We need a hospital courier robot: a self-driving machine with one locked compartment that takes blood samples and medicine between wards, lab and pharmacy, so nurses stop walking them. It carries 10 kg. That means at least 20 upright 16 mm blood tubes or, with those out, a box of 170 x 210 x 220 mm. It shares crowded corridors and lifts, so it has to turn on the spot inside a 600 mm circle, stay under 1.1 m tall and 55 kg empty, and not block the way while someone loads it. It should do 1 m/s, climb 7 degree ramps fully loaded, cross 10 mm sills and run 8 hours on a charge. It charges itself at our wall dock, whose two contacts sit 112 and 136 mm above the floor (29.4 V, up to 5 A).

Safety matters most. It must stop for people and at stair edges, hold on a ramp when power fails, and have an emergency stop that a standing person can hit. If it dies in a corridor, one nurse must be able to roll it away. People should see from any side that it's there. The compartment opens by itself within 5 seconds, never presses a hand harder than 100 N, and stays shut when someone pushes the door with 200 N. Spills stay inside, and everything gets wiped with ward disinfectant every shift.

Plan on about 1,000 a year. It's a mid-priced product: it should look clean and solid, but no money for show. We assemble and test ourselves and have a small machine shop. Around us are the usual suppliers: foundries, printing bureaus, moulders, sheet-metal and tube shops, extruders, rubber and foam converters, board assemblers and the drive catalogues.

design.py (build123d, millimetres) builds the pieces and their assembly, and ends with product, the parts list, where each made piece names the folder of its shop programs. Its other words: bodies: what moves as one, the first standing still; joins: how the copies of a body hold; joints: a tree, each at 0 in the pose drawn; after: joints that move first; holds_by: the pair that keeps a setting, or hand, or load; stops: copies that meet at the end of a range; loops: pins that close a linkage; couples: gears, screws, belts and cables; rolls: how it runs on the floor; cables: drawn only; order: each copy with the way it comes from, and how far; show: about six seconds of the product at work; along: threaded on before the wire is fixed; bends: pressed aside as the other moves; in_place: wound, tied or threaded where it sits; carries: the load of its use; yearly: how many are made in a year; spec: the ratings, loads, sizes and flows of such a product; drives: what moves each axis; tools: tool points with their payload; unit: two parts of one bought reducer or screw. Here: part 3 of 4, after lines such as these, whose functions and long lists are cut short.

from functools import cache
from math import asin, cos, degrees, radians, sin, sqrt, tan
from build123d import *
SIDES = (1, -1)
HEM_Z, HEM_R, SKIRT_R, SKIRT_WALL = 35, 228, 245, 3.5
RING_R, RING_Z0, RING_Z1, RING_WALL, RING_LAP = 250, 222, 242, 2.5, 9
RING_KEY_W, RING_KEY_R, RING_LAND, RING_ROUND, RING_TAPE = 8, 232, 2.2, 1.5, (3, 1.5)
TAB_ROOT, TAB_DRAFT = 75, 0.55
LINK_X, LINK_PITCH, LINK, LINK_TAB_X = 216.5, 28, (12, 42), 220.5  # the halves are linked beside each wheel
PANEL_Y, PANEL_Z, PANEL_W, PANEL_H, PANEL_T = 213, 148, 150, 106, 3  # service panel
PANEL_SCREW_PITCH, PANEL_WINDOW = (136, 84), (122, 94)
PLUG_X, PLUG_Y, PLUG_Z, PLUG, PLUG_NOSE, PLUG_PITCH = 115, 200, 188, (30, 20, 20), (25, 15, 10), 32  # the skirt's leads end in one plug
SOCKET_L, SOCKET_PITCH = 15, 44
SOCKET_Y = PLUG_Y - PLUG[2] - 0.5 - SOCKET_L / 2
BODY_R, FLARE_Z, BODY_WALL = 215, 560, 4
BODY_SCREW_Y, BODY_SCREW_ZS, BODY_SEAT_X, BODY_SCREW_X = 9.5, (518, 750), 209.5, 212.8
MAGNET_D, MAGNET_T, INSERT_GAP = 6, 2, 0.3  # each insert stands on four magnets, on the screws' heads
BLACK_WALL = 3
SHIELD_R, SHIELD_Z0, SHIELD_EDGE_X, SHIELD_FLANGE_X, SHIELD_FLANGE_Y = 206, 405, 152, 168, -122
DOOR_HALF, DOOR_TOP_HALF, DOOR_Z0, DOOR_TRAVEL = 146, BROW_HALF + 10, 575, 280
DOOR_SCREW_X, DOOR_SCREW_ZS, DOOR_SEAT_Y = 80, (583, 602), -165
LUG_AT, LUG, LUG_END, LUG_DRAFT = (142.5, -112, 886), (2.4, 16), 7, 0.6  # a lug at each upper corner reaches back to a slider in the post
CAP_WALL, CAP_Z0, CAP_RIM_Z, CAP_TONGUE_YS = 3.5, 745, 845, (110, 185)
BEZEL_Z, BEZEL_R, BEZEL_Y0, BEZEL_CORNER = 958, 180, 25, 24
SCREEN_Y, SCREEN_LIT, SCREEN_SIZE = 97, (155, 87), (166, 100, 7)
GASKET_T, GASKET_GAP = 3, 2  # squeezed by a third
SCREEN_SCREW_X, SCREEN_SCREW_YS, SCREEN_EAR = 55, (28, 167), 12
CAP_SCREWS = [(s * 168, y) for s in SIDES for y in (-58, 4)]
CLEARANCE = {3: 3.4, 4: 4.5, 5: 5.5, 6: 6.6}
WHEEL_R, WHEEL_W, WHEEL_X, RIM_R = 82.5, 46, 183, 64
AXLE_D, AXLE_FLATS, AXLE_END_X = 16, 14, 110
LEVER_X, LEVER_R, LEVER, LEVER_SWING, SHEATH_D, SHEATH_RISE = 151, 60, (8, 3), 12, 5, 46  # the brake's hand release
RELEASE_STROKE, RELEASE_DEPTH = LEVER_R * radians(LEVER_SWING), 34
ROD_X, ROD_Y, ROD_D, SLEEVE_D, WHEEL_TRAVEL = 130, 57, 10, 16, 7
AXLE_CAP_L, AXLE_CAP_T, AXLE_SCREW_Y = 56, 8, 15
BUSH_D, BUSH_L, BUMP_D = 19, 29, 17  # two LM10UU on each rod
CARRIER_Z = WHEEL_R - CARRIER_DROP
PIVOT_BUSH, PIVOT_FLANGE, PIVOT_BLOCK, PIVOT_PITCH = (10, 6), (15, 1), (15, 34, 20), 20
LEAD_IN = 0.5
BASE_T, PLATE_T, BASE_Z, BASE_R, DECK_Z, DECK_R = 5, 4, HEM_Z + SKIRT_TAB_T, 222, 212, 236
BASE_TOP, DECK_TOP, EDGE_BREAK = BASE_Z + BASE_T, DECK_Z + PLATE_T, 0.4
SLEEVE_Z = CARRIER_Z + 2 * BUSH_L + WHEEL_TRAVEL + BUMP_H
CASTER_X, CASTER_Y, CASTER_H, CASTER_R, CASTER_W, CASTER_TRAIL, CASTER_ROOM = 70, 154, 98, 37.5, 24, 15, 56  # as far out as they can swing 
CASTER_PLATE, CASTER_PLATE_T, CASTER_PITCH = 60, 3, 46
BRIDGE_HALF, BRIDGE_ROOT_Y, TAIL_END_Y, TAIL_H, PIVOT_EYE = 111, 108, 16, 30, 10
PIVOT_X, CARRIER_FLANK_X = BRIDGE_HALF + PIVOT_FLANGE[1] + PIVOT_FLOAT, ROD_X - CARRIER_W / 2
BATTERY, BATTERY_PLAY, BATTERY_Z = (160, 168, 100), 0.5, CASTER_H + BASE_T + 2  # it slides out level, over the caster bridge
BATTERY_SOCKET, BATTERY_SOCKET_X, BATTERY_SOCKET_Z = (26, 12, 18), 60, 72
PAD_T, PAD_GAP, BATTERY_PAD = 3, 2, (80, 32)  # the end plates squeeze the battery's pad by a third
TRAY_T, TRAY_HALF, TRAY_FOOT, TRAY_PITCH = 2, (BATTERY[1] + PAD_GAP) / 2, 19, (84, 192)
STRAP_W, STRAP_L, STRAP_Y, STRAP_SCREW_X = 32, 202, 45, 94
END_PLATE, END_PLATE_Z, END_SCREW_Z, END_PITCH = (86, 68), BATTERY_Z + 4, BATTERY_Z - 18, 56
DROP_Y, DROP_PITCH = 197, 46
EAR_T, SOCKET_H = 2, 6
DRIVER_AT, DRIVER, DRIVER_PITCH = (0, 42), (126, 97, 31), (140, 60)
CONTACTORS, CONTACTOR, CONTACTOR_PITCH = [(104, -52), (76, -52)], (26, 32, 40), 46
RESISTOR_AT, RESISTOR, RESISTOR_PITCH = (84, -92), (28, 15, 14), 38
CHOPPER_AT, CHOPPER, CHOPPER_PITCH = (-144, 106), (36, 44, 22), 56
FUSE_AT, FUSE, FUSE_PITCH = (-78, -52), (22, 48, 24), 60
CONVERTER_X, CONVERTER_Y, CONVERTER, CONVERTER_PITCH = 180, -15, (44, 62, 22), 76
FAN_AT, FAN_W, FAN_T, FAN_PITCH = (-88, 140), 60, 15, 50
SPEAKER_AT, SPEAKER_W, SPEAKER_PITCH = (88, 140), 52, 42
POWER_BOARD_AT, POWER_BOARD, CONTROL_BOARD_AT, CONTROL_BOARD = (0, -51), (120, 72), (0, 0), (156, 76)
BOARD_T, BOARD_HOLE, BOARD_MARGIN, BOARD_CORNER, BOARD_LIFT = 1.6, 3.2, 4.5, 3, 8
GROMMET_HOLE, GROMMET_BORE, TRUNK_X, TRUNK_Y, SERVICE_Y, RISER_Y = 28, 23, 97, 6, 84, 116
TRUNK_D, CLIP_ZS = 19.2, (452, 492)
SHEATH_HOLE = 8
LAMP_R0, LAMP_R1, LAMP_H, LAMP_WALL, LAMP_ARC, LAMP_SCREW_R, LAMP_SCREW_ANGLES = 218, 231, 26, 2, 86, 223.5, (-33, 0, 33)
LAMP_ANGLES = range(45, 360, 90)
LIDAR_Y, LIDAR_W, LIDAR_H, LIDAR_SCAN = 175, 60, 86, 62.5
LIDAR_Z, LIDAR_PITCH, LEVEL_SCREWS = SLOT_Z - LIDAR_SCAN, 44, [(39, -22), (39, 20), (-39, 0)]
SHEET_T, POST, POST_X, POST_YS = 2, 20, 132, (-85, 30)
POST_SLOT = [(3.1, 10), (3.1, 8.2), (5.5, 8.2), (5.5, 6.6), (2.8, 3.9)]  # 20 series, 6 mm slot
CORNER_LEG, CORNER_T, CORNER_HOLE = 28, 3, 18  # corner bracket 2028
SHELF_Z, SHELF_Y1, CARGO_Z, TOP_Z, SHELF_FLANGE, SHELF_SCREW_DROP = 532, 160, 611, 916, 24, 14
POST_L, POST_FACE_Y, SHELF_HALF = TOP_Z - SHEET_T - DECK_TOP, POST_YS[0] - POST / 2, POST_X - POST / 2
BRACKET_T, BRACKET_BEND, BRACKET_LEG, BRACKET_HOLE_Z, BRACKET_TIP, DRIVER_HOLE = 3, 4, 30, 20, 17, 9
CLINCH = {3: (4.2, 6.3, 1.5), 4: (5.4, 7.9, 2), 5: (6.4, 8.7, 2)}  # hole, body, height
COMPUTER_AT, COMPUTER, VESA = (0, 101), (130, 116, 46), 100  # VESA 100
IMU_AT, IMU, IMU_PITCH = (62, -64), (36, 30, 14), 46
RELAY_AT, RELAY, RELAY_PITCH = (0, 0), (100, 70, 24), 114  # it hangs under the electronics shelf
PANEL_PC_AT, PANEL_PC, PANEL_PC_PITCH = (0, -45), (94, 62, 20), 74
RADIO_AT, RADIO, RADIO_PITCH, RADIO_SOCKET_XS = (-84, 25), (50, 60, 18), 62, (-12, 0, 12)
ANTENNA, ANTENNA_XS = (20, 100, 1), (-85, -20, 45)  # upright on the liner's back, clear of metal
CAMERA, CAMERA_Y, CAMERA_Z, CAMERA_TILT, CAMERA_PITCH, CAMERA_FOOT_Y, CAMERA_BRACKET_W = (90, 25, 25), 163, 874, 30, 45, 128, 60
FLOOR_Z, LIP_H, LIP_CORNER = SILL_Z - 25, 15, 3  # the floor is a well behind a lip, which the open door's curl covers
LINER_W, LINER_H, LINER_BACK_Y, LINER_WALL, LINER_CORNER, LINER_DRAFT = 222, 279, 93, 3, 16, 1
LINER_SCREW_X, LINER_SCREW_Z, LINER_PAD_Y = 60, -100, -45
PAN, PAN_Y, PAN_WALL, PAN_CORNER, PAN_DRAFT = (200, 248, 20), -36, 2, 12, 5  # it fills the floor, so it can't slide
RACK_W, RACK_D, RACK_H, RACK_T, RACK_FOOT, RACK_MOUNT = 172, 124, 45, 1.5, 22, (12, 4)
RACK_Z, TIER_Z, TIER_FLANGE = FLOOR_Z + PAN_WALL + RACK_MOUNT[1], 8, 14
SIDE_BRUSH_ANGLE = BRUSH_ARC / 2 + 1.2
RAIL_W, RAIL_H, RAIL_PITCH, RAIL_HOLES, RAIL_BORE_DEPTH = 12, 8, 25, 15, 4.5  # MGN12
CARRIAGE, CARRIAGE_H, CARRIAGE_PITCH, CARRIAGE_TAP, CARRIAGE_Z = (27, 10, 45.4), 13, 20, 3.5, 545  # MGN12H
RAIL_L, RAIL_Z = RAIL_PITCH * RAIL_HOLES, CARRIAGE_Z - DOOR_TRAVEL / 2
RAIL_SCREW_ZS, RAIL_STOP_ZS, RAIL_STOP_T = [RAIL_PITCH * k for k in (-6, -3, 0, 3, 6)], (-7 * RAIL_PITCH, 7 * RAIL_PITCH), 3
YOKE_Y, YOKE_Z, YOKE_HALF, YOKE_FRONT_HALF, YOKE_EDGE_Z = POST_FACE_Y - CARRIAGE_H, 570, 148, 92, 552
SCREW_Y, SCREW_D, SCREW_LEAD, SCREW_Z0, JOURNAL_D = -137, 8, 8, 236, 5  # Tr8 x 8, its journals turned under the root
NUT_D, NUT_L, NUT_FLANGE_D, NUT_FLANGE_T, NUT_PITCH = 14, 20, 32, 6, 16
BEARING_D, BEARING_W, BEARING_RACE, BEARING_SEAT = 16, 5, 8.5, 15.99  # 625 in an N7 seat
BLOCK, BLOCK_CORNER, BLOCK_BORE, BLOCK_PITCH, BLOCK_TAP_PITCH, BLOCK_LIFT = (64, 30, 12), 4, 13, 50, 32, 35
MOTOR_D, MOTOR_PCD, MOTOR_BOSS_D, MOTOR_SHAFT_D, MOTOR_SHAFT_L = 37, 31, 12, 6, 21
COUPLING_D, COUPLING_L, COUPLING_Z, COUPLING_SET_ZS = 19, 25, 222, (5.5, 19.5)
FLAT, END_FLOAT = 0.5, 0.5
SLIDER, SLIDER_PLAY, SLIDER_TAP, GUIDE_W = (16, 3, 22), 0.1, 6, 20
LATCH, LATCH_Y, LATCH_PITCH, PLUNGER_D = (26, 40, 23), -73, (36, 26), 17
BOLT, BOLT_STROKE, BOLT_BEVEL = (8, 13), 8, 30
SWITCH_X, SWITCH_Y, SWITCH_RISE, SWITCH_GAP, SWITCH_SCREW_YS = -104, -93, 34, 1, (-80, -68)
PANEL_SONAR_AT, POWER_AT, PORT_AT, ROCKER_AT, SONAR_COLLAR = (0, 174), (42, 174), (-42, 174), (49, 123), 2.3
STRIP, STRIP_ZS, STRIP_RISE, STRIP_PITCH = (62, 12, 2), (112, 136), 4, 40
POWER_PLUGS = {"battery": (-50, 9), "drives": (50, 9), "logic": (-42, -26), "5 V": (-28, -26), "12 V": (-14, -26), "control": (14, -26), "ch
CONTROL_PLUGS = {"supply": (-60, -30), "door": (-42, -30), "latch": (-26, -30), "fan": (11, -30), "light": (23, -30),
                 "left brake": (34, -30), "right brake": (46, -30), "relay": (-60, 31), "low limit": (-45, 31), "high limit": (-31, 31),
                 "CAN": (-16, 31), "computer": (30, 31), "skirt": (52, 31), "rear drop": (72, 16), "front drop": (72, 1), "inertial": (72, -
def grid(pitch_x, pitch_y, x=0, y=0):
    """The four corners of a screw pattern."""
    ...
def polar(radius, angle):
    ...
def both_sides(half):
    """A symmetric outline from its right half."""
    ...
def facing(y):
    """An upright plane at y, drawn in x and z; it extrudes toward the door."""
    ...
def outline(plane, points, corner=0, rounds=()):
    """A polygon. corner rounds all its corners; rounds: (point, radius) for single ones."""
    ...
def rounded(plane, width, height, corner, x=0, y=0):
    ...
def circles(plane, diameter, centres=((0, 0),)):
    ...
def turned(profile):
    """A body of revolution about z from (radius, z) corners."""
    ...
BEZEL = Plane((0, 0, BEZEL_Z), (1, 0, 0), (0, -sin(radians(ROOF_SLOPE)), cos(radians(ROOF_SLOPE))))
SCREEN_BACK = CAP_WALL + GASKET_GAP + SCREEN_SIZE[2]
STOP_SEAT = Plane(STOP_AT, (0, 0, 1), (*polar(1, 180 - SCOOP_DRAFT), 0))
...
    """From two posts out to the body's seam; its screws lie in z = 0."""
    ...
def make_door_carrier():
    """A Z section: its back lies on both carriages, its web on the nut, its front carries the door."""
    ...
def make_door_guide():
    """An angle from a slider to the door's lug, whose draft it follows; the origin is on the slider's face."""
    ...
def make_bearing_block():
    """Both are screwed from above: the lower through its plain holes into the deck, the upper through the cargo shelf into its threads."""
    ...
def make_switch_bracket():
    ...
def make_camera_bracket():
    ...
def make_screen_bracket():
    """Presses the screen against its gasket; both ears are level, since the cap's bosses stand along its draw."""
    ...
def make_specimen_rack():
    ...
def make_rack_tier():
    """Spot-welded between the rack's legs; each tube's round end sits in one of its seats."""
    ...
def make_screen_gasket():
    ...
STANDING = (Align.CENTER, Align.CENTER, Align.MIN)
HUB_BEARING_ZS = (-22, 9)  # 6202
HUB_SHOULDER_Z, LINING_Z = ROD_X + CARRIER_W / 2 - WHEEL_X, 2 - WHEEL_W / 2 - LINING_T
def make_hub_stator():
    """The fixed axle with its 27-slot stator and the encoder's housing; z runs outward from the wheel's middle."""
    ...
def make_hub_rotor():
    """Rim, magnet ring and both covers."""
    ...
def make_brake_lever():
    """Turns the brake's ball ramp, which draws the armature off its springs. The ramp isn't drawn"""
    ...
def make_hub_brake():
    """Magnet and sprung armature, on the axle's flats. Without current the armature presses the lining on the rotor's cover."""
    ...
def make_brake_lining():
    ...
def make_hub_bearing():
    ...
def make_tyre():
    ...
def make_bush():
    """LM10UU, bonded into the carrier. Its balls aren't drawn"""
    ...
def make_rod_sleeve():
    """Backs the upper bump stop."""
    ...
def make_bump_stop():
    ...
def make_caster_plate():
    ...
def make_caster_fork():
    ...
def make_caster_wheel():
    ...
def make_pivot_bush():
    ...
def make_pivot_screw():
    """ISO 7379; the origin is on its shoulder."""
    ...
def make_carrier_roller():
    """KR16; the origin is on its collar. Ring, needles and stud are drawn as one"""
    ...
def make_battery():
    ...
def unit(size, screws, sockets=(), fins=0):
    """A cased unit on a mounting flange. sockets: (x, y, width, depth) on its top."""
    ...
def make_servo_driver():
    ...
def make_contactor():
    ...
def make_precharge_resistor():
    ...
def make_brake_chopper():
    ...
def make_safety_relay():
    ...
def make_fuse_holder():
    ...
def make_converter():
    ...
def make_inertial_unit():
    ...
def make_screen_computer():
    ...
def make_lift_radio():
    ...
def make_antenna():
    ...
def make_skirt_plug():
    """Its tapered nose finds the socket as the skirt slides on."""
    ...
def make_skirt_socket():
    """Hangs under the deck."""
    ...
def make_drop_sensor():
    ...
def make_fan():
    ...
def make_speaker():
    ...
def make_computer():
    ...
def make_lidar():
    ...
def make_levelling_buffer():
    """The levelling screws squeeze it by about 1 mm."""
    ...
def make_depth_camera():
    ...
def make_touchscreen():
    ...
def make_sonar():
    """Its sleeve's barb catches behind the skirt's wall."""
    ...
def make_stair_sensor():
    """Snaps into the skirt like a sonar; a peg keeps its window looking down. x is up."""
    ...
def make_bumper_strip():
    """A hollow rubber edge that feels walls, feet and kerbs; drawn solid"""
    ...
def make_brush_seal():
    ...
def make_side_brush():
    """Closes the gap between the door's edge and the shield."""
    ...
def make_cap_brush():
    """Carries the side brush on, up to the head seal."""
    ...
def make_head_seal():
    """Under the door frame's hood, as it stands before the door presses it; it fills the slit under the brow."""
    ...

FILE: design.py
def make_ring_tape():
    """Between the light ring and the body, which squeezes it by about a third; it takes up the height of the frame."""
    (r1, z1), (r0, z0) = ring_section(0)[-5:-3]
    width, thickness = RING_TAPE
    r, z = r1 - width, z1 + (z0 - z1) * width / (r1 - r0)
    with BuildPart() as part:
        revolve(outline(Plane.XZ.rotated((0, 0, 1)), [(r, z), (r1, z1), (r1, z1 + thickness), (r, z + thickness)]), Axis.Z, 178)
    return part.part


def make_rack_mount():
    r, h = RACK_MOUNT[0] / 2, RACK_MOUNT[1]
    return turned([(0, 0), (r - 1, 0), (r, h), (0, h)])


def make_light_strip():
    z = (RING_Z0 + RING_Z1) / 2 - DECK_TOP
    low, high = (LAMP_R1 - 0.3 * (z + dz) / LAMP_H for dz in (-5, 5))
    with BuildPart() as part:
        revolve(outline(Plane.XZ.rotated((0, 0, 1)), [(low, z - 5), (low + 0.8, z - 5), (high + 0.8, z + 5), (high, z + 5)]), Axis.Z, 358)
        with Locations((0, 0, z)), PolarLocations(LAMP_R1 + 1.2, 48, 3.75):
            Box(2, 5, 5)
    return part.part


def make_grommet(sheet, bore_d=GROMMET_BORE, hole_d=GROMMET_HOLE):
    bore, hole = bore_d / 2, hole_d / 2
    return turned([(bore, 2), (hole + 2, 2), (hole + 2, 0), (hole, 0), (hole, -sheet), (hole + 1, -sheet), (hole, -sheet - 2), (bore, -sheet - 2)])


def make_harness_clip():
    """Snaps into a post's inner slot and holds the trunk; the origin is on the trunk's axis."""
    face, y, (neck, lip) = SHELF_HALF - TRUNK_X, POST_YS[1] - TRUNK_Y, POST_SLOT[1]
    catch = POST / 2 - lip
    foot = both_sides([(7, -3), (7, 0), (neck - 0.1, 0), (neck - 0.1, catch), (neck + 0.4, catch), (neck - 0.7, catch + 3), (1.7, catch + 3), (1.7, -1.5)])
    with BuildPart() as part:
        with BuildSketch():
            Circle(TRUNK_D / 2 + 1.5)
            add(outline(Plane.XY, [(face + depth, y + u) for u, depth in foot]))
            add(outline(Plane.XY, [(0, -2), (face - 1, y - 7), (face - 2, y - 3), (0, 3)]))
            Circle(TRUNK_D / 2, mode=Mode.SUBTRACT)
        extrude(amount=5, both=True)
    return part.part


def make_corner_bracket():
    """Stands against a post's -y face; the origin is on the post's axis."""
    face, toe = -POST / 2, -POST / 2 - CORNER_LEG
    with BuildPart() as part:
        extrude(outline(Plane.YZ, [(face, 0), (toe, 0), (toe, CORNER_T), (face - CORNER_T, CORNER_LEG), (face, CORNER_LEG)]), POST / 2, both=True)
        with Locations((0, face - CORNER_T, CORNER_T)):
            Box(POST - 5, CORNER_LEG, CORNER_LEG, align=(Align.CENTER, Align.MAX, Align.MIN), mode=Mode.SUBTRACT)
        extrude(circles(Plane.XY, CLEARANCE[5], [(0, face - CORNER_HOLE)]), CORNER_T, mode=Mode.SUBTRACT)
        extrude(circles(facing(face), CLEARANCE[5], [(0, CORNER_HOLE)]), CORNER_T, mode=Mode.SUBTRACT)
    return part.part


def make_door_slider():
    """Runs in a post's -y slot and grips its lips; the origin is on the post's axis."""
    (neck, face), (_, lip) = POST_SLOT[:2]
    neck, face, lip = neck - SLIDER_PLAY, face + SLIDER_PLAY, lip - SLIDER_PLAY
    section = [(SLIDER[0] / 2, POST / 2 + SLIDER[1]), (SLIDER[0] / 2, face), (neck, face), (neck, lip), (5, lip), (5, 6.8), (3.2, 5)]
    with BuildPart() as part:
        extrude(outline(Plane.XY, both_sides([(x, -y) for x, y in section])), SLIDER[2] / 2, both=True)
        extrude(circles(facing(-POST / 2 - SLIDER[1]), 3), -SLIDER_TAP, mode=Mode.SUBTRACT)
    return part.part


def make_magnet():
    with BuildPart() as part:
        Cylinder(MAGNET_D / 2, MAGNET_T, align=STANDING)
    return part.part


def make_rail():
    with BuildPart() as part:
        with BuildSketch():
            Rectangle(RAIL_W, RAIL_H, align=(Align.CENTER, Align.MAX))
            with Locations(*across(RAIL_W, 0, -5.5)):
                Rectangle(2, 2, mode=Mode.SUBTRACT)
        extrude(amount=RAIL_L / 2, both=True)
        with Locations(*[facing(-RAIL_H).location * Pos(0, RAIL_PITCH * (k - RAIL_HOLES // 2)) for k in range(RAIL_HOLES)]):
            CounterBoreHole(1.75, 3, RAIL_BORE_DEPTH)
    return part.part


def make_carriage():
    with BuildPart() as part:
        with BuildSketch():
            with Locations((0, -CARRIAGE_H)):
                Rectangle(*CARRIAGE[:2], align=(Align.CENTER, Align.MIN))
            Rectangle(RAIL_W + 0.1, 2 * RAIL_H + 0.1, mode=Mode.SUBTRACT)
            with Locations(*across(RAIL_W + 0.1, 0, -5.5)):
                Rectangle(2, 1.9)
        extrude(amount=CARRIAGE[2] / 2, both=True)
        extrude(circles(facing(-CARRIAGE_H), 3, grid(CARRIAGE_PITCH, CARRIAGE_PITCH)), -CARRIAGE_TAP, mode=Mode.SUBTRACT)
    return part.part


def make_rail_stop():
    with BuildPart() as part:
        with BuildSketch(facing(-RAIL_H)):
            Rectangle(RAIL_W, RAIL_STOP_ZS[1] - RAIL_STOP_ZS[0] - DOOR_TRAVEL - CARRIAGE[2])
        extrude(amount=RAIL_STOP_T)
        extrude(circles(facing(-RAIL_H), 5.8), -RAIL_BORE_DEPTH)  # its steel bush seats in the rail's counterbore
        extrude(circles(Plane.XZ, CLEARANCE[3]), RAIL_H + RAIL_STOP_T, mode=Mode.SUBTRACT)
    return part.part


def make_slot_nut(length, thread, heights):
    """Lies behind the lips of a post's -y slot; the origin is on the post's axis."""
    with BuildPart() as part:
        extrude(outline(Plane.XY, both_sides([(2.9, -9.5), (2.9, -8.2), (5, -8.2), (5, -6.8), (3.2, -5)])), length / 2, both=True)
        extrude(circles(Plane.XZ, thread, [(0, z) for z in heights]), POST, mode=Mode.SUBTRACT)
    return part.part


def make_door_motor():
    """Gearbox, motor and encoder cap, hanging from the mounting face."""
    r, boss, bore = MOTOR_D / 2, MOTOR_BOSS_D / 2, MOTOR_SHAFT_D / 2 + 0.03
    with BuildPart() as part:
        add(turned([(bore, -10), (bore, 6), (boss, 6), (boss, 0), (r, 0), (r, -22), (r - 1, -22), (r - 1, -72), (r - 3, -72), (r - 3, -84), (0, -84), (0, -10)]))
        extrude(circles(Plane.XY, 3, [(x, y - SCREW_Y) for x, y in MOTOR_SCREWS]), -6, mode=Mode.SUBTRACT)
    return part.part


def make_door_motor_shaft():
    with BuildPart() as part:
        extrude(circles(Plane.XY.offset(-10), MOTOR_SHAFT_D), MOTOR_SHAFT_L + 10)
        with Locations((MOTOR_SHAFT_D / 2, 0, 9)):
            Box(2 * FLAT, MOTOR_SHAFT_D, MOTOR_SHAFT_L, align=STANDING, mode=Mode.SUBTRACT)
    return part.part


def make_coupling():
    r, step = COUPLING_D / 2, SCREW_Z0 - COUPLING_Z
    with BuildPart() as part:
        add(turned([(MOTOR_SHAFT_D / 2, 0), (r, 0), (r, COUPLING_L), (JOURNAL_D / 2, COUPLING_L), (JOURNAL_D / 2, step), (MOTOR_SHAFT_D / 2, step)]))
        extrude(circles(Plane.YZ, 4, [(0, z) for z in COUPLING_SET_ZS]), COUPLING_D, mode=Mode.SUBTRACT)
    return part.part


def make_lead_screw():
    """Its shoulders lie between the two bearings' inner rings."""
    r, length = JOURNAL_D / 2, CARGO_Z - SHEET_T - 3 - SCREW_Z0
    low, high = BLOCK_Z + BLOCK[2] - SCREW_Z0, CARGO_Z - SHEET_T - BLOCK[2] - END_FLOAT - SCREW_Z0
    with BuildPart() as part:
        add(turned([(0, 0), (r - LEAD_IN, 0), (r, LEAD_IN), (r, length - LEAD_IN), (r - LEAD_IN, length), (0, length)]))
        extrude(circles(Plane.XY.offset(low), SCREW_D), high - low)
        with Locations((r, 0, 0)):  # flat for the coupling's set screw
            Box(2 * FLAT, SCREW_D, 11, align=STANDING, mode=Mode.SUBTRACT)
    return part.part


def make_lead_nut():
    bore, top = SCREW_D / 2 + 0.03, NUT_L - NUT_FLANGE_T
    with BuildPart() as part:
        add(turned([(bore, -NUT_FLANGE_T), (NUT_FLANGE_D / 2, -NUT_FLANGE_T), (NUT_FLANGE_D / 2, 0), (NUT_D / 2, 0), (NUT_D / 2, top), (bore, top)]))
        extrude(circles(Plane.XY, 3, grid(NUT_PITCH, NUT_PITCH)), -NUT_FLANGE_T, mode=Mode.SUBTRACT)
    return part.part


def make_bearing_inner():
    return tube(BEARING_RACE, JOURNAL_D, BEARING_W)


def make_bearing_outer():
    with BuildPart() as part:
        add(tube(BEARING_D, BEARING_RACE + 0.1, BEARING_W))
        chamfer(part.edges().filter_by(GeomType.CIRCLE).group_by(SortBy.RADIUS)[-1], 0.3)
    return part.part


def make_block_sleeve():
    return tube(10, 4.3, BLOCK_LIFT)


def make_latch_solenoid():
    with BuildPart() as part:
        add(unit(LATCH, grid(*LATCH_PITCH), [(0, 10, 10, 6)]))
        extrude(rounded(facing(LATCH[1] / 2 - 4), BOLT[0] + 0.1, BOLT[1] + 0.1, 0.1, 0, LATCH[2] / 2), LATCH[1], mode=Mode.SUBTRACT)
        extrude(circles(facing(LATCH[1] / 2 - 4), PLUNGER_D + 0.1, [(0, LATCH[2] / 2)]), BOLT_STROKE + 16, mode=Mode.SUBTRACT)
    return part.part


def make_latch_bolt():
    """Bevelled underneath, so that the rising door carrier pushes it back without current."""
    tail, tip = LATCH[1] / 2 - 4 - BOLT_STROKE, YOKE_Y - LATCH_Y - BOLT_STROKE + 2
    low, high = (LATCH[2] - BOLT[1]) / 2, (LATCH[2] + BOLT[1]) / 2
    with BuildPart() as part:
        side = [(tail, low), (tail, high), (tip, high), (tip, high - 1), (tip + (BOLT[1] - 1) * tan(radians(BOLT_BEVEL)), low)]
        extrude(outline(Plane.YZ, side), BOLT[0] / 2, both=True)
        extrude(circles(facing(tail), PLUNGER_D, [(0, LATCH[2] / 2)]), 16)
    return part.part


def make_limit_switch():
    return turned([(0, 0), (4, 0), (4, 34), (3, 34), (3, 40), (0, 40)])


def make_stop_button():
    return turned([(0, -42), (10, -42), (10, -14), (11, -14), (11, 0), (15, 0), (15, 7), (10, 7), (10, 14), (20, 14), (20, 21), (14, 26), (0, 27)])


def make_push_button():
    return turned([(0, -30), (7, -30), (7, -14), (8, -14), (8, 0), (9.5, 0), (8.5, 2), (6, 2), (6, 1.2), (0, 1.2)])


def make_release_bush():
    """Holds the two sheaths, the knob's detent and its contact."""
    floor, ledge = 2 - RELEASE_DEPTH, 5 - RELEASE_DEPTH + RELEASE_STROKE
    with BuildPart() as part:
        add(turned([(0, -RELEASE_DEPTH), (7, -RELEASE_DEPTH), (7, -14), (8, -14), (8, 0), (9.5, 0), (9, 2), (4.05, 2), (4.05, ledge), (5.55, ledge), (5.55, floor), (0, floor)]))
        extrude(circles(Plane.XY.offset(floor), SHEATH_D + 0.2, pair(SHEATH_D + 0.4)), -2, mode=Mode.SUBTRACT)
    return part.part


def make_release_knob():
    return turned([(0, 2 - RELEASE_DEPTH), (5.5, 2 - RELEASE_DEPTH), (5.5, 5 - RELEASE_DEPTH), (4, 5 - RELEASE_DEPTH), (4, 2), (6, 2), (6, 12), (13, 14), (13, 18), (10, 20), (0, 20)])


def make_service_port():
    with BuildPart() as part:
        add(turned([(0, -24), (7, -24), (7, -14), (8, -14), (8, 0), (9.5, 0), (9, 2), (0, 2)]))
        extrude(rounded(Plane.XY.offset(2), 8.4, 2.6, 1.2), -7, mode=Mode.SUBTRACT)  # USB-C
    return part.part


def make_main_switch():
    with BuildPart() as part:
        for size, z in (((7.8, 4.8, 6.1), -17.1), ((19, 12.7, 11), -11), ((21, 15, 2), 0)):
            with Locations((0, 0, z)):
                Box(*size, align=STANDING)
        extrude(outline(Plane.XZ, [(-8.3, 2), (8.3, 2), (8.3, 5.1), (-8.3, 3.1)]), 5, both=True)
    return part.part


def make_nut(thread, flats, height):
    with BuildPart() as part:
        with BuildSketch():
            RegularPolygon(flats / 2, 6, major_radius=False)
            holes({thread: [(0, 0)]})
        extrude(amount=height)
    return part.part


def make_board_pillar():
    with BuildPart() as part:
        with BuildSketch():
            RegularPolygon(2.5, 6, major_radius=False)
        extrude(amount=BOARD_LIFT)
        extrude(circles(Plane.XY, 3), -5)
        extrude(circles(Plane.XY.offset(BOARD_LIFT), 3), -6, mode=Mode.SUBTRACT)
    return part.part


def make_standoff():
    return tube(CLINCH[3][0], 3, BOARD_LIFT + SHEET_T)


def make_stud():
    return turned([(0, 0), (1.5, 0), (1.5, 12), (0, 12)])


@cache
def make_clinch_nut(thread):
    hole, outside, height = CLINCH[thread]
    return turned([(thread / 2, -0.9), (hole / 2, -0.9), (hole / 2, 0), (outside / 2, 0), (outside / 2, height), (thread / 2, height)])


def screw(thread, length, head, key, point=None):
    """head: its outline from the shank round to the top; key: the socket across flats."""
    r, top = thread / 2, head[-1][1]
    tip_r, tip_l = point or (r - thread / 10, thread / 10)
    with BuildPart() as part:
        add(turned([(0, -length), (tip_r, -length), (r, tip_l - length), *head, (0, top)]))
        with BuildSketch(Plane.XY.offset(top)):
            RegularPolygon(key / 2, 6, major_radius=False)
        extrude(amount=-0.4 * thread, mode=Mode.SUBTRACT)
    return part.part


@cache
def make_cap_screw(thread, length):  # ISO 4762
    r, key = {3: (2.75, 2.5), 4: (3.5, 3), 5: (4.25, 4), 6: (5, 5)}[thread]
    return screw(thread, length, [(thread / 2, 0), (r, 0), (r, 0.9 * thread), (0.9 * r, thread)], key)


@cache
def make_button_screw(thread, length):  # ISO 7380
    r, key, h = *{3: (2.85, 2), 4: (3.8, 2.5), 5: (4.75, 3), 6: (5.25, 4)}[thread], 0.55 * thread
    return screw(thread, length, [(thread / 2, 0), (r, 0), (r, 0.15 * h), (0.9 * r, 0.4 * h), (0.48 * r, h)], key)


def make_set_screw():  # ISO 4026 M4 x 6
    return screw(4, 6, [(2, 0)], 2)


def make_countersunk_screw():  # ISO 10642 M4 x 10
    return screw(4, 10, [(2, -2.48), (4.48, 0)], 2.5)


@cache
def make_tapping_screw(thread, length):
    r, h = 0.95 * thread, 0.83 * thread
    return screw(thread, length, [(thread / 2, 0), (r, 0), (r, 0.58 * h), (0.65 * r, h)], 0.6 * thread, (0.1 * thread, 0.8 * thread))


# ---- Places. A screw's z points from its shank to its head.

X, Y, Z = (1, 0, 0), (0, 1, 0), (0, 0, 1)
LEFT, FRONT, DOWN = (-1, 0, 0), (0, -1, 0), (0, 0, -1)
BLOCK_Z, PANEL_FACE = DECK_TOP + BLOCK_LIFT, PANEL_Y + PANEL_T
RAILS = across(2 * POST_X, 0, POST_FACE_Y)
BLOCK_PLACES = [Pos(0, SCREW_Y, BLOCK_Z), Location((0, SCREW_Y, CARGO_Z - SHEET_T), (180, 0, 0))]
HUB_PLACES = [Plane((s * WHEEL_X, 0, WHEEL_R), Z, (s, 0, 0)).location for s in SIDES]
SWITCH_ZS = (DECK_TOP, SHELF_Z)
PANEL_SONAR = Plane((PANEL_SONAR_AT[0], PANEL_FACE + SONAR_COLLAR - 0.9, PANEL_SONAR_AT[1]), Z, Y)  # looks straight ahead, for glass doors


def up(points, z, piece):
    return [Pos(x, y, z) * piece for x, y in points]


def down(points, z, piece):
    return [Location((x, y, z), (180, 0, 0)) * piece for x, y in points]


def level(points, y, way, piece):
    """Copies at (x, z) points on an upright face, their z along y (way = 1) or -y."""
    return [Plane((x, y, z), X, (0, way, 0)).location * piece for x, z in points]


def flanks(points, x, way, piece):
    """Copies at (y, z) points on both flanks, their z outward (way = 1) or inward."""
    return [Plane((s * x, y, z), Y, (s * way, 0, 0)).location * piece for s in SIDES for y, z in points]


def post_bolts(z):
    return [(y, z) for y in POST_YS]


if __name__ == "__main__":
    bush, bump_stop, bridge, ring, insert, lamp_carrier = make_bush(), make_bump_stop(), make_caster_bridge(), make_light_ring(), make_side_insert(), make_lamp_carrier()
    stator, rotor, tyre, hub_bearing = make_hub_stator(), make_hub_rotor(), make_tyre(), make_hub_bearing()
    block, inner, outer, side_bracket = make_bearing_block(), make_bearing_inner(), make_bearing_outer(), make_side_bracket()
    brake, lining, end_plate, lever, door_guide = make_hub_brake(), make_brake_lining(), make_battery_end_plate(), make_brake_lever(), make_door_guide()
    slot_nut, thin_nut, shelf_grommet, switch_bracket = make_slot_nut(10, 5, [0]), make_nut(8, 13, 4), make_grommet(SHEET_T), make_switch_bracket()
    rail_stop, strap, set_screw, clip = make_rail_stop(), make_battery_strap(), make_set_screw(), make_harness_clip()
    ring_tape, corner, side_brush, strip_nut = make_ring_tape(), make_corner_bracket(), make_side_brush(), make_nut(3, 5.5, 2.4)
    switches = [(SWITCH_X, z + SWITCH_RISE) for z in SWITCH_ZS]
    power_holes, control_holes = board_holes(POWER_BOARD, *POWER_BOARD_AT), board_holes(CONTROL_BOARD, *CONTROL_BOARD_AT)
    assembly = Compound(children=[
        Pos(0, 0, BASE_Z) * make_base_plate(),  # Base plate-1
        *[Rot(0, 0, a) * bridge for a in (0, 180)],  # Caster bridge
        *flanks(PIVOTS, BRIDGE_HALF, 1, make_pivot_bush()),  # Pivot bush
        *up(PIVOT_BLOCKS, BASE_TOP, make_pivot_block()),  # Pivot block
        *flanks(PIVOTS, PIVOT_X, -1, make_pivot_screw()),  # Pivot screw
        *up(BRIDGE_SCREWS, BASE_TOP + PIVOT_BLOCK[2], make_cap_screw(5, 25)),  # Bridge screw
        *up(CASTERS, 0, make_caster_plate()),  # Caster plate
        *up(CASTERS, 0, make_caster_fork()),  # Caster fork
        *up([(x, y + CASTER_TRAIL) for x, y in CASTERS], CASTER_R, make_caster_wheel()),  # Caster wheel
        *down(CASTER_SCREWS, CASTER_H - CASTER_PLATE_T, make_button_screw(5, 8)),  # Caster screw
        *up(pair(2 * DROP_Y), BASE_TOP, make_drop_sensor()),  # Drop sensor
        *up(DROP_SCREWS, BASE_TOP + EAR_T, make_button_screw(3, 6)),  # Drop sensor screw
        Pos(0, 0, BASE_TOP) * make_battery_tray(),  # Battery tray-1
        *[nut for s in SIDES for nut in level(END_SCREWS, s * (TRAY_HALF - TRAY_T), -s, make_clinch_nut(4))],  # Tray nut
        *[facing(y).location * Pos(0, END_PLATE_Z) * end_plate for y in (TRAY_HALF + TRAY_T, -TRAY_HALF)],  # Battery end plate
        *[copy for s in SIDES for copy in level(END_SCREWS, s * (TRAY_HALF + TRAY_T), s, make_button_screw(4, 8))],  # End plate screw
        facing(PAD_T - TRAY_HALF).location * Pos(0, BATTERY_Z + 4 + BATTERY_PAD[1] / 2) * make_battery_pad(),  # Battery pad-1
        Pos(0, PAD_GAP / 2, BATTERY_Z) * make_battery(),  # Battery-1
        *up(pair(2 * STRAP_Y), BASE_TOP, strap),  # Battery strap
        *up(STRAP_SCREWS, BASE_TOP + TRAY_T, make_button_screw(4, 8)),  # Strap screw
        *up(SPACERS, BASE_TOP, make_spacer()),  # Spacer
        *up(RODS, BASE_TOP, make_guide_rod()),  # Guide rod
        *down(RODS + SPACERS, BASE_Z, make_button_screw(6, 16)),  # Base screw
        *up(across(2 * ROD_X), WHEEL_R, make_wheel_carrier()),  # Wheel carrier
        *up(RODS, CARRIER_Z + BUSH_L, bush),  # Bush
        *up(RODS, CARRIER_Z, bush),  # Bush
        *up(RODS, BASE_TOP, bump_stop),  # Bump stop
        *down(RODS, SLEEVE_Z, bump_stop),  # Bump stop
        *up(RODS, SLEEVE_Z, make_rod_sleeve()),  # Rod sleeve
        *flanks(ROLLERS, CARRIER_FLANK_X, -1, make_carrier_roller()),  # Carrier roller
        *[place * stator for place in HUB_PLACES],  # Hub stator
        *[place * rotor for place in HUB_PLACES],  # Hub rotor
        *[place * brake for place in HUB_PLACES],  # Hub brake
        *[place * lever for place in HUB_PLACES],  # Brake lever
        *[place * Pos(0, 0, LINING_Z) * lining for place in HUB_PLACES],  # Brake lining
        *[place * Pos(0, 0, z) * hub_bearing for place in HUB_PLACES for z in HUB_BEARING_ZS],  # Hub bearing
        *[place * tyre for place in HUB_PLACES],  # Tyre
        *up(across(2 * ROD_X), WHEEL_R + AXLE_FLATS / 2, make_axle_cap()),  # Axle cap
        *up(grid(2 * ROD_X, 2 * AXLE_SCREW_Y), WHEEL_R + AXLE_FLATS / 2 + AXLE_CAP_T, make_cap_screw(6, 20)),  # Axle screw

        Pos(0, 0, DECK_Z) * make_deck(),  # Deck-1
        *up(RODS + SPACERS, DECK_TOP, make_button_screw(6, 16)),  # Deck screw
        *up(DECK_GROMMETS, DECK_TOP, make_grommet(PLATE_T)),  # Deck grommet
        *up(SHEATHS, DECK_TOP, make_grommet(PLATE_T, SHEATH_D + 1, SHEATH_HOLE)),  # Sheath grommet
        *down([(PLUG_X, SOCKET_Y)], DECK_Z, make_skirt_socket()),  # Skirt socket
        *down(SOCKET_SCREWS, DECK_Z - EAR_T, make_button_screw(3, 5)),  # Socket screw
        Pos(*DRIVER_AT, DECK_TOP) * make_servo_driver(),  # Servo driver-1
        *up(CONTACTORS, DECK_TOP, make_contactor()),  # Contactor
        Pos(*RESISTOR_AT, DECK_TOP) * make_precharge_resistor(),  # Precharge resistor-1
        Pos(*CHOPPER_AT, DECK_TOP) * make_brake_chopper(),  # Brake chopper-1
        Pos(*FUSE_AT, DECK_TOP) * make_fuse_holder(),  # Fuse holder-1
        Pos(CONVERTER_X, CONVERTER_Y, DECK_TOP) * make_converter(),  # Converter 12 V-1
        Pos(-CONVERTER_X, CONVERTER_Y, DECK_TOP) * make_converter(),  # Converter 5 V-1
        Pos(*SPEAKER_AT, DECK_TOP) * make_speaker(),  # Speaker-1
        *up(UNIT_SCREWS, DECK_TOP + EAR_T, make_button_screw(3, 6)),  # Unit screw
        Pos(*FAN_AT, DECK_TOP) * make_fan(),  # Fan-1
        *up(FAN_SCREWS, DECK_TOP + FAN_T, make_cap_screw(3, 20)),  # Fan screw
        *up(power_holes, DECK_TOP, make_board_pillar()),  # Board pillar
        Pos(*POWER_BOARD_AT, DECK_TOP + BOARD_LIFT) * make_power_board(),  # Power board-1
        *up(power_holes, DECK_TOP + BOARD_LIFT + BOARD_T, make_button_screw(3, 6)),  # Board screw
        *[Location((0, 0, DECK_TOP), a) * lamp_carrier for a in LAMP_ANGLES],  # Lamp carrier
        *up(LAMP_SCREWS, DECK_TOP + LAMP_WALL, make_button_screw(3, 6)),  # Lamp screw
        Pos(0, 0, DECK_TOP) * make_light_strip(),  # Light strip-1
        *up(LIDAR_FEET, DECK_TOP, make_levelling_buffer()),  # Levelling buffer
        Pos(0, LIDAR_Y, LIDAR_Z - PLATE_T) * make_lidar_plate(),  # Lidar plate-1
        Pos(0, LIDAR_Y, LIDAR_Z) * make_lidar(),  # Lidar-1
        *down(across(LIDAR_PITCH, 0, LIDAR_Y), LIDAR_Z - PLATE_T, make_button_screw(3, 8)),  # Lidar screw
        *up(LIDAR_FEET, LIDAR_Z, make_cap_screw(3, 16)),  # Levelling screw

        *up(POSTS, DECK_TOP, make_post()),  # Post
        *down(POSTS, DECK_Z, make_cap_screw(5, 16)),  # Post screw
        *[Location((s * TRUNK_X, TRUNK_Y, z), (0, 90 - 90 * s, 0)) * clip for s in SIDES for z in CLIP_ZS],  # Harness clip
        Pos(0, 0, SHELF_Z) * make_electronics_shelf(),  # Electronics shelf-1
        Pos(0, 0, CARGO_Z) * make_cargo_shelf(),  # Cargo shelf-1
        *[nut for z in POST_BOLT_ZS for nut in flanks(post_bolts(z), SHELF_HALF - SHEET_T, -1, make_clinch_nut(5))],  # Shelf nut
        *flanks(post_bolts(POST_BOLT_ZS[0]), POST_X + POST / 2 + BRACKET_T, 1, make_cap_screw(5, 30)),  # Shelf bolt
        *flanks(post_bolts(POST_BOLT_ZS[1]), POST_X + POST / 2, 1, make_post_plate()),  # Post plate
        *flanks(post_bolts(POST_BOLT_ZS[1]), POST_X + POST / 2 + PLATE_T, 1, make_cap_screw(5, 30)),  # Cargo bolt
        *[Location((0, 0, z), (0, a, 0)) * side_bracket for a in (0, 180) for z in BODY_SCREW_ZS],  # Side bracket
        *flanks(BODY_SCREWS, BODY_SEAT_X - BRACKET_T, -1, make_clinch_nut(4)),  # Bracket nut
        *flanks(post_bolts(BODY_SCREW_ZS[1]), POST_X + POST / 2 + BRACKET_T, 1, make_button_screw(5, 8)),  # Bracket bolt

        *[foot * corner for foot in POST_FEET],  # Corner bracket
        *[foot * Pos(0, 0, CORNER_HOLE) * slot_nut for foot in POST_FEET],  # Slot nut
        *[foot * facing(-POST / 2 - CORNER_T).location * Pos(0, CORNER_HOLE) * make_button_screw(5, 8) for foot in POST_FEET],  # Bracket screw
        *up(FOOT_BOLTS, DECK_TOP + CORNER_T, make_button_screw(5, 16)),  # Foot bolt
        *down(FOOT_BOLTS, DECK_Z, make_nut(5, 8, 6.2)),  # Foot nut
        *[Location((x, y, BODY_SCREW_ZS[1]), 90 * x / POST_X) * slot_nut for x, y in POSTS],  # Slot nut
        *up(SHELF_GROMMETS, SHELF_Z, shelf_grommet),  # Shelf grommet
        *up(TOP_GROMMETS, TOP_Z, shelf_grommet),  # Shelf grommet
        Pos(*COMPUTER_AT, SHELF_Z) * make_computer(),  # Navigation computer-1
        *down(grid(VESA, VESA, *COMPUTER_AT), SHELF_Z - SHEET_T, make_button_screw(4, 8)),  # Computer screw
        Pos(*IMU_AT, SHELF_Z) * make_inertial_unit(),  # Inertial unit-1
        *up(control_holes, SHELF_Z - SHEET_T, make_standoff()),  # Standoff
        Pos(*CONTROL_BOARD_AT, SHELF_Z + BOARD_LIFT) * make_control_board(),  # Control board-1
        *up(control_holes, SHELF_Z + BOARD_LIFT + BOARD_T, make_button_screw(3, 6)),  # Board screw
        *down(SHELF_UNIT_SCREWS, SHELF_Z - SHEET_T, make_clinch_nut(3)),  # Unit nut
        *up(SHELF_UNIT_SCREWS, SHELF_Z + EAR_T, make_button_screw(3, 6)),  # Shelf screw
        Pos(0, 0, TOP_Z) * make_top_plate(),  # Top plate-1
        *up(POSTS, TOP_Z, make_button_screw(5, 12)),  # Top screw
        *down(TOP_UNIT_SCREWS, TOP_Z - SHEET_T, make_clinch_nut(3)),  # Unit nut
        *up(TOP_UNIT_SCREWS, TOP_Z + EAR_T, make_button_screw(3, 6)),  # Shelf screw
        Pos(*PANEL_PC_AT, TOP_Z) * make_screen_computer(),  # Screen computer-1
        Pos(*RADIO_AT, TOP_Z) * make_lift_radio(),  # Lift radio-1
        *down([RELAY_AT], SHELF_Z - SHEET_T, make_safety_relay()),  # Safety relay
        *up(RELAY_SCREWS, SHELF_Z, make_clinch_nut(3)),  # Unit nut
        *down(RELAY_SCREWS, SHELF_Z - SHEET_T - EAR_T, make_button_screw(3, 6)),  # Shelf screw
        Pos(0, 0, TOP_Z) * make_camera_bracket(),  # Camera bracket-1
        CAMERA_BACK.location * make_depth_camera(),  # Depth camera-1
        *[CAMERA_BACK.location * copy for copy in down(across(CAMERA_PITCH), -SHEET_T, make_button_screw(3, 6))],  # Camera screw
        LINER_PLACE * make_liner(),  # Liner-1
        Pos() * make_door_frame(),  # Door frame-1
        Pos() * make_head_seal(),  # Head seal-1
        *[LINER_BACK.location * copy for copy in up([(x, 0) for x in ANTENNA_XS], -LINER_WALL, make_antenna())],  # Antenna
        *[LINER_BACK.location * copy for copy in down(LINER_SCREWS, -LINER_WALL - SHEET_T, make_clinch_nut(4))],  # Liner nut
        *[LINER_BACK.location * copy for copy in up(LINER_SCREWS, 0, make_button_screw(4, 8))],  # Liner screw
        Pos(0, LINER_PAD_Y, CARGO_Z) * make_liner_pad(),  # Liner pad-1
        Pos(0, PAN_Y, FLOOR_Z) * make_spill_pan(),  # Spill pan-1
        *up([(x, PAN_Y + y) for x, y in RACK_FEET], FLOOR_Z + PAN_WALL, make_rack_mount()),  # Rack mount
        Pos(0, PAN_Y, RACK_Z) * make_specimen_rack(),  # Specimen rack-1
        Pos(0, PAN_Y, RACK_Z + TIER_Z) * make_rack_tier(),  # Rack tier-1

        *up(POSTS[:2], RAIL_Z, make_slot_nut(RAIL_L, 3, [*RAIL_SCREW_ZS, *RAIL_STOP_ZS])),  # Nut bar
        *up(RAILS, RAIL_Z, make_rail()),  # Rail
        *level([(x, RAIL_Z + z) for x, _ in RAILS for z in RAIL_SCREW_ZS], POST_FACE_Y - RAIL_H + RAIL_BORE_DEPTH, -1, make_cap_screw(3, 8)),  # Rail screw
        *[copy for z in RAIL_STOP_ZS for copy in up(RAILS, RAIL_Z + z, rail_stop)],  # Rail stop
        *level([(x, RAIL_Z + z) for z in RAIL_STOP_ZS for x, _ in RAILS], POST_FACE_Y - RAIL_H - RAIL_STOP_T, -1, make_button_screw(3, 16)),  # Stop screw
        *up(RAILS, CARRIAGE_Z, make_carriage()),  # Carriage
        Pos(0, 0, YOKE_Z) * make_door_carrier(),  # Door carrier-1
        *level(CARRIAGE_SCREWS, YOKE_Y - SHEET_T, -1, make_button_screw(3, 5)),  # Carriage screw
        Pos(0, SCREW_Y, DECK_Z) * make_door_motor(),  # Door motor-1
        Location((0, SCREW_Y, DECK_Z), -90) * make_door_motor_shaft(),  # Door motor shaft-1
        *up(MOTOR_SCREWS, DECK_TOP, make_button_screw(3, 8)),  # Motor screw
        Location((0, SCREW_Y, COUPLING_Z), -90) * make_coupling(),  # Coupling-1
        Location((0, SCREW_Y, SCREW_Z0), -90) * make_lead_screw(),  # Lead screw-1
        Pos(0, SCREW_Y, YOKE_Z) * make_lead_nut(),  # Lead nut-1
        *up(grid(NUT_PITCH, NUT_PITCH, 0, SCREW_Y), YOKE_Z + SHEET_T, make_button_screw(3, 8)),  # Nut screw
        *up(BLOCK_SCREWS, DECK_TOP, make_block_sleeve()),  # Block sleeve
        *[place * block for place in BLOCK_PLACES],  # Bearing block
        *[place * Pos(0, 0, BLOCK[2] - BEARING_W) * outer for place in BLOCK_PLACES],  # Bearing outer ring
        *[place * Pos(0, 0, BLOCK[2] - BEARING_W) * inner for place in BLOCK_PLACES],  # Bearing inner ring
        *[Plane((0, SCREW_Y - d / 2 + FLAT - 6, COUPLING_Z + z), X, FRONT).location * set_screw for d, z in zip((MOTOR_SHAFT_D, JOURNAL_D), COUPLING_SET_ZS)],  # Set screw
        *up(BLOCK_SCREWS, BLOCK_Z + BLOCK[2], make_cap_screw(4, 55)),  # Lower block screw
        *up(UPPER_BLOCK_SCREWS, CARGO_Z, make_button_screw(4, 12)),  # Upper block screw
        Pos(0, LATCH_Y, SHELF_Z) * make_latch_solenoid(),  # Latch solenoid-1
        Pos(0, LATCH_Y, SHELF_Z) * make_latch_bolt(),  # Latch bolt-1
        *[Pos(SWITCH_X, SWITCH_Y, z) * switch_bracket for z in SWITCH_ZS],  # Switch bracket
        *up(SWITCH_SCREWS, DECK_TOP + SHEET_T, make_button_screw(3, 6)),  # Unit screw
        *level(switches, YOKE_Y + SWITCH_GAP, 1, make_limit_switch()),  # Limit switch
        *level(switches, SWITCH_Y, -1, thin_nut),  # Switch nut
        *level(switches, SWITCH_Y + SHEET_T, 1, thin_nut),  # Switch nut
        Pos() * make_door(),  # Door-1
        *level(DOOR_SCREWS, DOOR_SEAT_Y + SHEET_T, 1, make_tapping_screw(4.2, 13)),  # Door screw
        *up(POSTS[:2], LUG_AT[2], make_door_slider()),  # Door slider
        *[Plane((s * POST_X, POST_FACE_Y - SLIDER[1], LUG_AT[2]), (s, 0, 0), FRONT).location * door_guide for s in SIDES],  # Door guide
        *level(across(2 * POST_X, 0, LUG_AT[2]), POST_FACE_Y - SLIDER[1] - SHEET_T, -1, make_button_screw(3, 6)),  # Slider screw
        *flanks([LUG_AT[1:]], LUG_AT[0] + LUG[0], 1, make_button_screw(3, 5)),  # Lug screw

        Pos() * make_cap(),  # Cap-1
        *down(CAP_SCREWS, TOP_Z - SHEET_T, make_tapping_screw(4.2, 13)),  # Cap screw
        Pos() * make_camera_window(),  # Camera window-1
        *[Rot(0, 0, s * SIDE_BRUSH_ANGLE) * make_cap_brush() for s in SIDES],  # Cap brush
        BEZEL.location * Pos(0, SCREEN_Y, -CAP_WALL - GASKET_GAP) * make_screen_gasket(),  # Screen gasket-1
        BEZEL.location * Pos(0, SCREEN_Y, -SCREEN_BACK) * make_touchscreen(),  # Touchscreen-1
        Pos(0, 0, BEZEL_Z) * make_screen_bracket(),  # Screen bracket-1
        *[copy for y in SCREEN_SCREW_YS for copy in down(across(2 * SCREEN_SCREW_X, 0, y), screen_ear_z(y) - SHEET_T, make_tapping_screw(2.9, 9.5))],  # Screen screw
        *[Rot(0, 0, a) * ring for a in (0, 180)],  # Light ring
        *[Rot(0, 0, a) * ring_tape for a in (0, 180)],  # Ring tape
        Pos() * make_front_skirt(),  # Front skirt-1
        Pos() * make_rear_skirt(),  # Rear skirt-1
        *up(across(2 * LINK_X), BASE_Z, make_skirt_link()),  # Skirt link
        *down(HEM_SCREWS + grid(2 * LINK_X, LINK_PITCH), HEM_Z + TAB_ROOT * tan(radians(TAB_DRAFT)), make_button_screw(4, 8)),  # Skirt screw
        *[place.location * make_sonar() for place in (*SKIRT_SONARS, PANEL_SONAR)],  # Ultrasonic sensor
        *[place.location * make_stair_sensor() for place in STAIR_PLACES],  # Stair sensor
        *level([(PLUG_X, PLUG_Z)], PLUG_Y, -1, make_skirt_plug()),  # Skirt plug
        *level(PLUG_SCREWS, PLUG_Y - EAR_T, -1, make_tapping_screw(2.9, 9.5)),  # Plug screw
        *[Rot(0, 0, a) * make_bumper_strip() for a in (0, 180)],  # Bumper strip
        Pos() * make_service_panel(),  # Service panel-1
        *level(grid(*PANEL_SCREW_PITCH, 0, PANEL_Z), PANEL_FACE, 1, make_tapping_screw(2.9, 9.5)),  # Panel screw
        *level([(0, z) for z in STRIP_ZS], PANEL_FACE + STRIP_RISE, 1, make_charging_strip()),  # Charging strip
        *level(STRIP_STUDS, PANEL_FACE + STRIP_RISE + STRIP[2], -1, make_stud()),  # Strip stud
        *level(STRIP_STUDS, PANEL_Y + STRIP_RISE, -1, strip_nut),  # Strip nut
        *level(STRIP_STUDS[::2], PANEL_Y + STRIP_RISE - 2.4, -1, strip_nut),  # Strip nut
        *level([POWER_AT], PANEL_FACE, 1, make_push_button()),  # Push button
        *level([PORT_AT], PANEL_FACE, 1, make_service_port()),  # Service port
        *level([POWER_AT, PORT_AT], PANEL_Y, -1, make_nut(16, 19, 3)),  # Button nut
        Plane((ROCKER_AT[0], PANEL_FACE, ROCKER_AT[1]), Z, Y).location * make_main_switch(),  # Main switch-1
        Pos() * make_front_body(),  # Front body-1
        Pos() * make_shield(),  # Shield-1
        Pos() * make_brush_seal(),  # Brush seal-1
        *[Rot(0, 0, s * SIDE_BRUSH_ANGLE) * side_brush for s in SIDES],  # Side brush
        *level(SHIELD_SCREWS, SHIELD_FLANGE_Y + BLACK_WALL, 1, make_tapping_screw(2.9, 9.5)),  # Shield screw
        Pos() * make_rear_body(),  # Rear body-1
        *[seat.location * make_stop_button() for seat in (STOP_SEAT, RIGHT_STOP_SEAT)],  # Stop button
        *[seat.location * nut for seat in (STOP_SEAT, RIGHT_STOP_SEAT) for nut in down([(0, 0)], -BODY_WALL, make_nut(22, 27, 6))],  # Stop button nut
        RELEASE_SEAT.location * make_release_bush(),  # Release bush-1
        RELEASE_SEAT.location * make_release_knob(),  # Release knob-1
        *[RELEASE_SEAT.location * nut for nut in down([(0, 0)], -BODY_WALL, make_nut(16, 19, 3))],  # Button nut
        *flanks(BODY_SCREWS, BODY_SCREW_X, 1, make_countersunk_screw()),  # Body screw
        *[Rot(0, 0, a) * insert for a in (0, 180)],  # Side insert
        *flanks(BODY_SCREWS, BODY_SCREW_X, 1, make_magnet()),  # Magnet
    ])


# ---- The product

def made(material, finish, *names, **more):
    return {name: {"folder": name.lower().replace(" ", "_"), "material": material, "finish": finish, **more} for name in names}


def standard(designation, *names):
    return {name: {"bought": designation} for name in names}


def bought(what, finish, grams, material=None, threads=None, **more):
    return {"bought": what, "finish": finish, "grams": grams, **({"material": material} if material else {}), **({"threads": threads} if threads else {}), **more}


def thread(d, start, end, male=False, pitch=None):
    return {"male": male, "d": d, "pitch": pitch or {3: 0.5, 4: 0.7, 5: 0.8}[d], "from": list(start), "to": list(end)}


def tapped(d, points, z0, z1, **more):
    return [thread(d, (x, y, z0), (x, y, z1), **more) for x, y in points]


def n(name, *numbers):
    """The copies of a piece that have these numbers."""
    return [f"{name}-{k}" for k in numbers or (1,)]


def run(name, last, first=1):
    return n(name, *range(first, last + 1))


def put(copies, way=None, travel=40):
    return {"put": copies, **({"from": list(way), "travel": travel} if way else {})}


def group(name, way, travel, *steps):
    return [{"group": name, "steps": list(steps)}, put(["@" + name], way, travel)]


def from_flanks(copies, travel=40):
    """The first half of the copies comes from the right, the second from the left."""
    return [put(copies[:len(copies) // 2], X, travel), put(copies[len(copies) // 2:], LEFT, travel)]


def lead(d, colour, *corners, starts_on="frame"):
    """A cable along straight runs, with a bend of over three diameters' radius at each corner. Its first bend rides on starts_on."""
    points = [Vector(c) for c in corners]
    ways = [(b - a).normalized() for a, b in zip(points, points[1:])]
    through = [(points[0], ways[0])]
    for corner, before, after in zip(points[1:], ways, ways[1:]):
        reach = 3.6 * d * tan(radians(before.get_angle(after)) / 2)
        through += [(corner - before * reach, before), (corner + after * reach, after)]
    through.append((points[-1], ways[-1]))
    return {"d": d, "finish": colour + " rubber", "through": [[starts_on if k < 3 else "frame", list(p), list(w)] for k, (p, w) in enumerate(through)]}


def over(z, a, b):
    """A level run at height z, from above or below a to above or below b."""
    return (a[0], a[1], z), (b[0], b[1], z)


def arch(z, a, b):
    return a, *over(z, a, b), b


def socket(at, size, floor, x=0, y=0):
    return at[0] + x, at[1] + y, floor + size[2] + SOCKET_H


def way_through(grommet, place):
    """One of eight places round the inside of a grommet."""
    x, y = polar(7, 45 * place)
    return grommet[0] + x, grommet[1] + y


def trunk(low, high, z, end, crossing):
    """Up from a deck grommet, across at z, up through a shelf grommet, and down on a plug."""
    return *over(z, low, high), *over(crossing, high, end), end


def to_plug(at, depth, k):
    """From the back of the service panel into the flank of the skirt's plug."""
    end = PLUG_X - PLUG[0] / 2, PLUG_Y - 12, PLUG_Z + 3.5 * k
    return (at[0], PANEL_FACE - depth, at[1]), (at[0], PANEL_FACE - depth - 18, at[1]), (end[0] - 22, *end[1:]), end


def from_socket(k, *onward, rise=0):
    """Level from the back of the skirt's socket."""
    x, z = PLUG_X + 6 * k, PLUG_Z + rise
    return (x, SOCKET_Y - SOCKET_L / 2, z), (x, 135, z), *[(*at, z) for at in onward]


def from_battery(side, dx, dz, out=0):
    """A pole of a socket on the battery's end, or a point so far out from it."""
    return side * BATTERY_SOCKET_X + dx, TRAY_HALF + BATTERY_SOCKET[1] + out, BATTERY_Z + BATTERY_SOCKET_Z + dz


def battery_lead(dx, dz, grommet, z, end):
    """From the battery's plug sideways out of the battery's way, up through the deck, across at z, and down."""
    bend = from_battery(-1, dx, dz, 28)
    return from_battery(-1, dx, dz), bend, (grommet[0], *bend[1:]), (*grommet, bend[2]), *over(z, grommet, end), end


def to_relay(start, z, x, y):
    """Across at z, and up into a socket under the safety relay."""
    end = RELAY_AT[0] + x, RELAY_AT[1] + y, SHELF_Z - SHEET_T - RELAY[2] - SOCKET_H
    return *over(z, start, end), end


def from_flank(back, x, y, z, socket_x):
    """From the scoop down past both shelves, and to the safety relay in a loop that lets the body half come off."""
    return back, (x, *back[1:]), (x, y, back[2] - 30), (x, y, z), *to_relay((socket_x, y + 50), z, socket_x, 26)


def release_cable(hand, side, *loop):
    """A Bowden cable from a brake's lever up through the deck, and in a loop that lets the body half come off, to the knob."""
    x, y = SHEATHS[side < 0]
    end = RELEASE_SEAT.from_local_coords((0, side * (SHEATH_D / 2 + 0.2), 2 - RELEASE_DEPTH))
    drop = end - RELEASE_SEAT.z_dir * 21
    cable = lead(SHEATH_D, "black", (x, y, WHEEL_R + LEVER[0] / 2), (x, y, DECK_TOP + 20), *loop[:-1], (drop.X, drop.Y, loop[-1]), drop, end)
    cable["through"][0][0], cable["through"][-1][0] = f"{hand} lever", "knob"
    cable["through"].insert(1, [f"{hand} carrier", [x, y, WHEEL_R + SHEATH_RISE], Z])
    return cable


def antenna_lead(k, grommet):
    start = RADIO_AT[0] + RADIO_SOCKET_XS[k], RADIO_AT[1] + RADIO[1] / 2 + 8, TOP_Z + 12
    gland = [tuple(LINER_BACK.from_local_coords((ANTENNA_XS[k], ANTENNA[1] / 2 + rise, -LINER_WALL - 2.5))) for rise in (20, 0)]
    return start, (start[0], start[1] + 20, start[2]), (*grommet, start[2]), (*grommet, 860 + 10 * k), *gland


def port(side, k, out=0):
    """A socket on the navigation computer's flank, or a point so far out from it."""
    return side * (COMPUTER[0] / 2 + 2 + out), COMPUTER_AT[1] + 21 * k, SHELF_Z + 20


def to_port(side, k, riser, z):
    """From a shelf grommet across at z and down into that socket."""
    return *over(z, riser, port(side, k, 36)), port(side, k, 36), port(side, k)


def behind(place, depth):
    return tuple(place.from_local_coords((0, 0, -depth)))


power = {name: (POWER_BOARD_AT[0] + x, POWER_BOARD_AT[1] + y, DECK_TOP + BOARD_LIFT + BOARD_T) for name, (x, y) in POWER_PLUGS.items()}
control = {name: (CONTROL_BOARD_AT[0] + x, CONTROL_BOARD_AT[1] + y, SHELF_Z + BOARD_LIFT + BOARD_T) for name, (x, y) in CONTROL_PLUGS.items()}
right_way, left_way, right_service, left_service, top_way, antenna_way = ([way_through(g, k) for k in range(8)] for g in DECK_GROMMETS + TOP_GROMMETS)
volts_12, volts_5 = ([socket((s * CONVERTER_X, CONVERTER_Y), CONVERTER, DECK_TOP, x, y) for x, y in ((0, -25), (-4, 25), (4, 25))] for s in SIDES)
first, second = ([socket(at, CONTACTOR, DECK_TOP, x, y) for x, y in ((4, -10), (-4, 10), (8, 8))] for at in CONTACTORS)  # both poles, and the plug for coil and mirror contact
resistor, chopper = [socket(RESISTOR_AT, RESISTOR, DECK_TOP, s * 10) for s in SIDES], socket(CHOPPER_AT, CHOPPER, DECK_TOP, 0, -17)
driver_bus = socket(DRIVER_AT, DRIVER, DECK_TOP, -52, 34)
lidar_back, lidar_plug_z = LIDAR_Y - LIDAR_W / 2 - 12, LIDAR_Z + 14
pc_side, pc_z, head_z = PANEL_PC[0] / 2 + 2, TOP_Z + 12, TOP_Z + 24
screen_plug = tuple(BEZEL.from_local_coords((0, SCREEN_Y - 29.5, -SCREEN_BACK - 6)))
camera_plug = tuple(CAMERA_BACK.from_local_coords((CAMERA[0] / 2, 0, CAMERA[2] / 2)))
switch_tail, driver_can = YOKE_Y + SWITCH_GAP + 40, [socket(DRIVER_AT, DRIVER, DECK_TOP, -52, y) for y in (6, 14)]
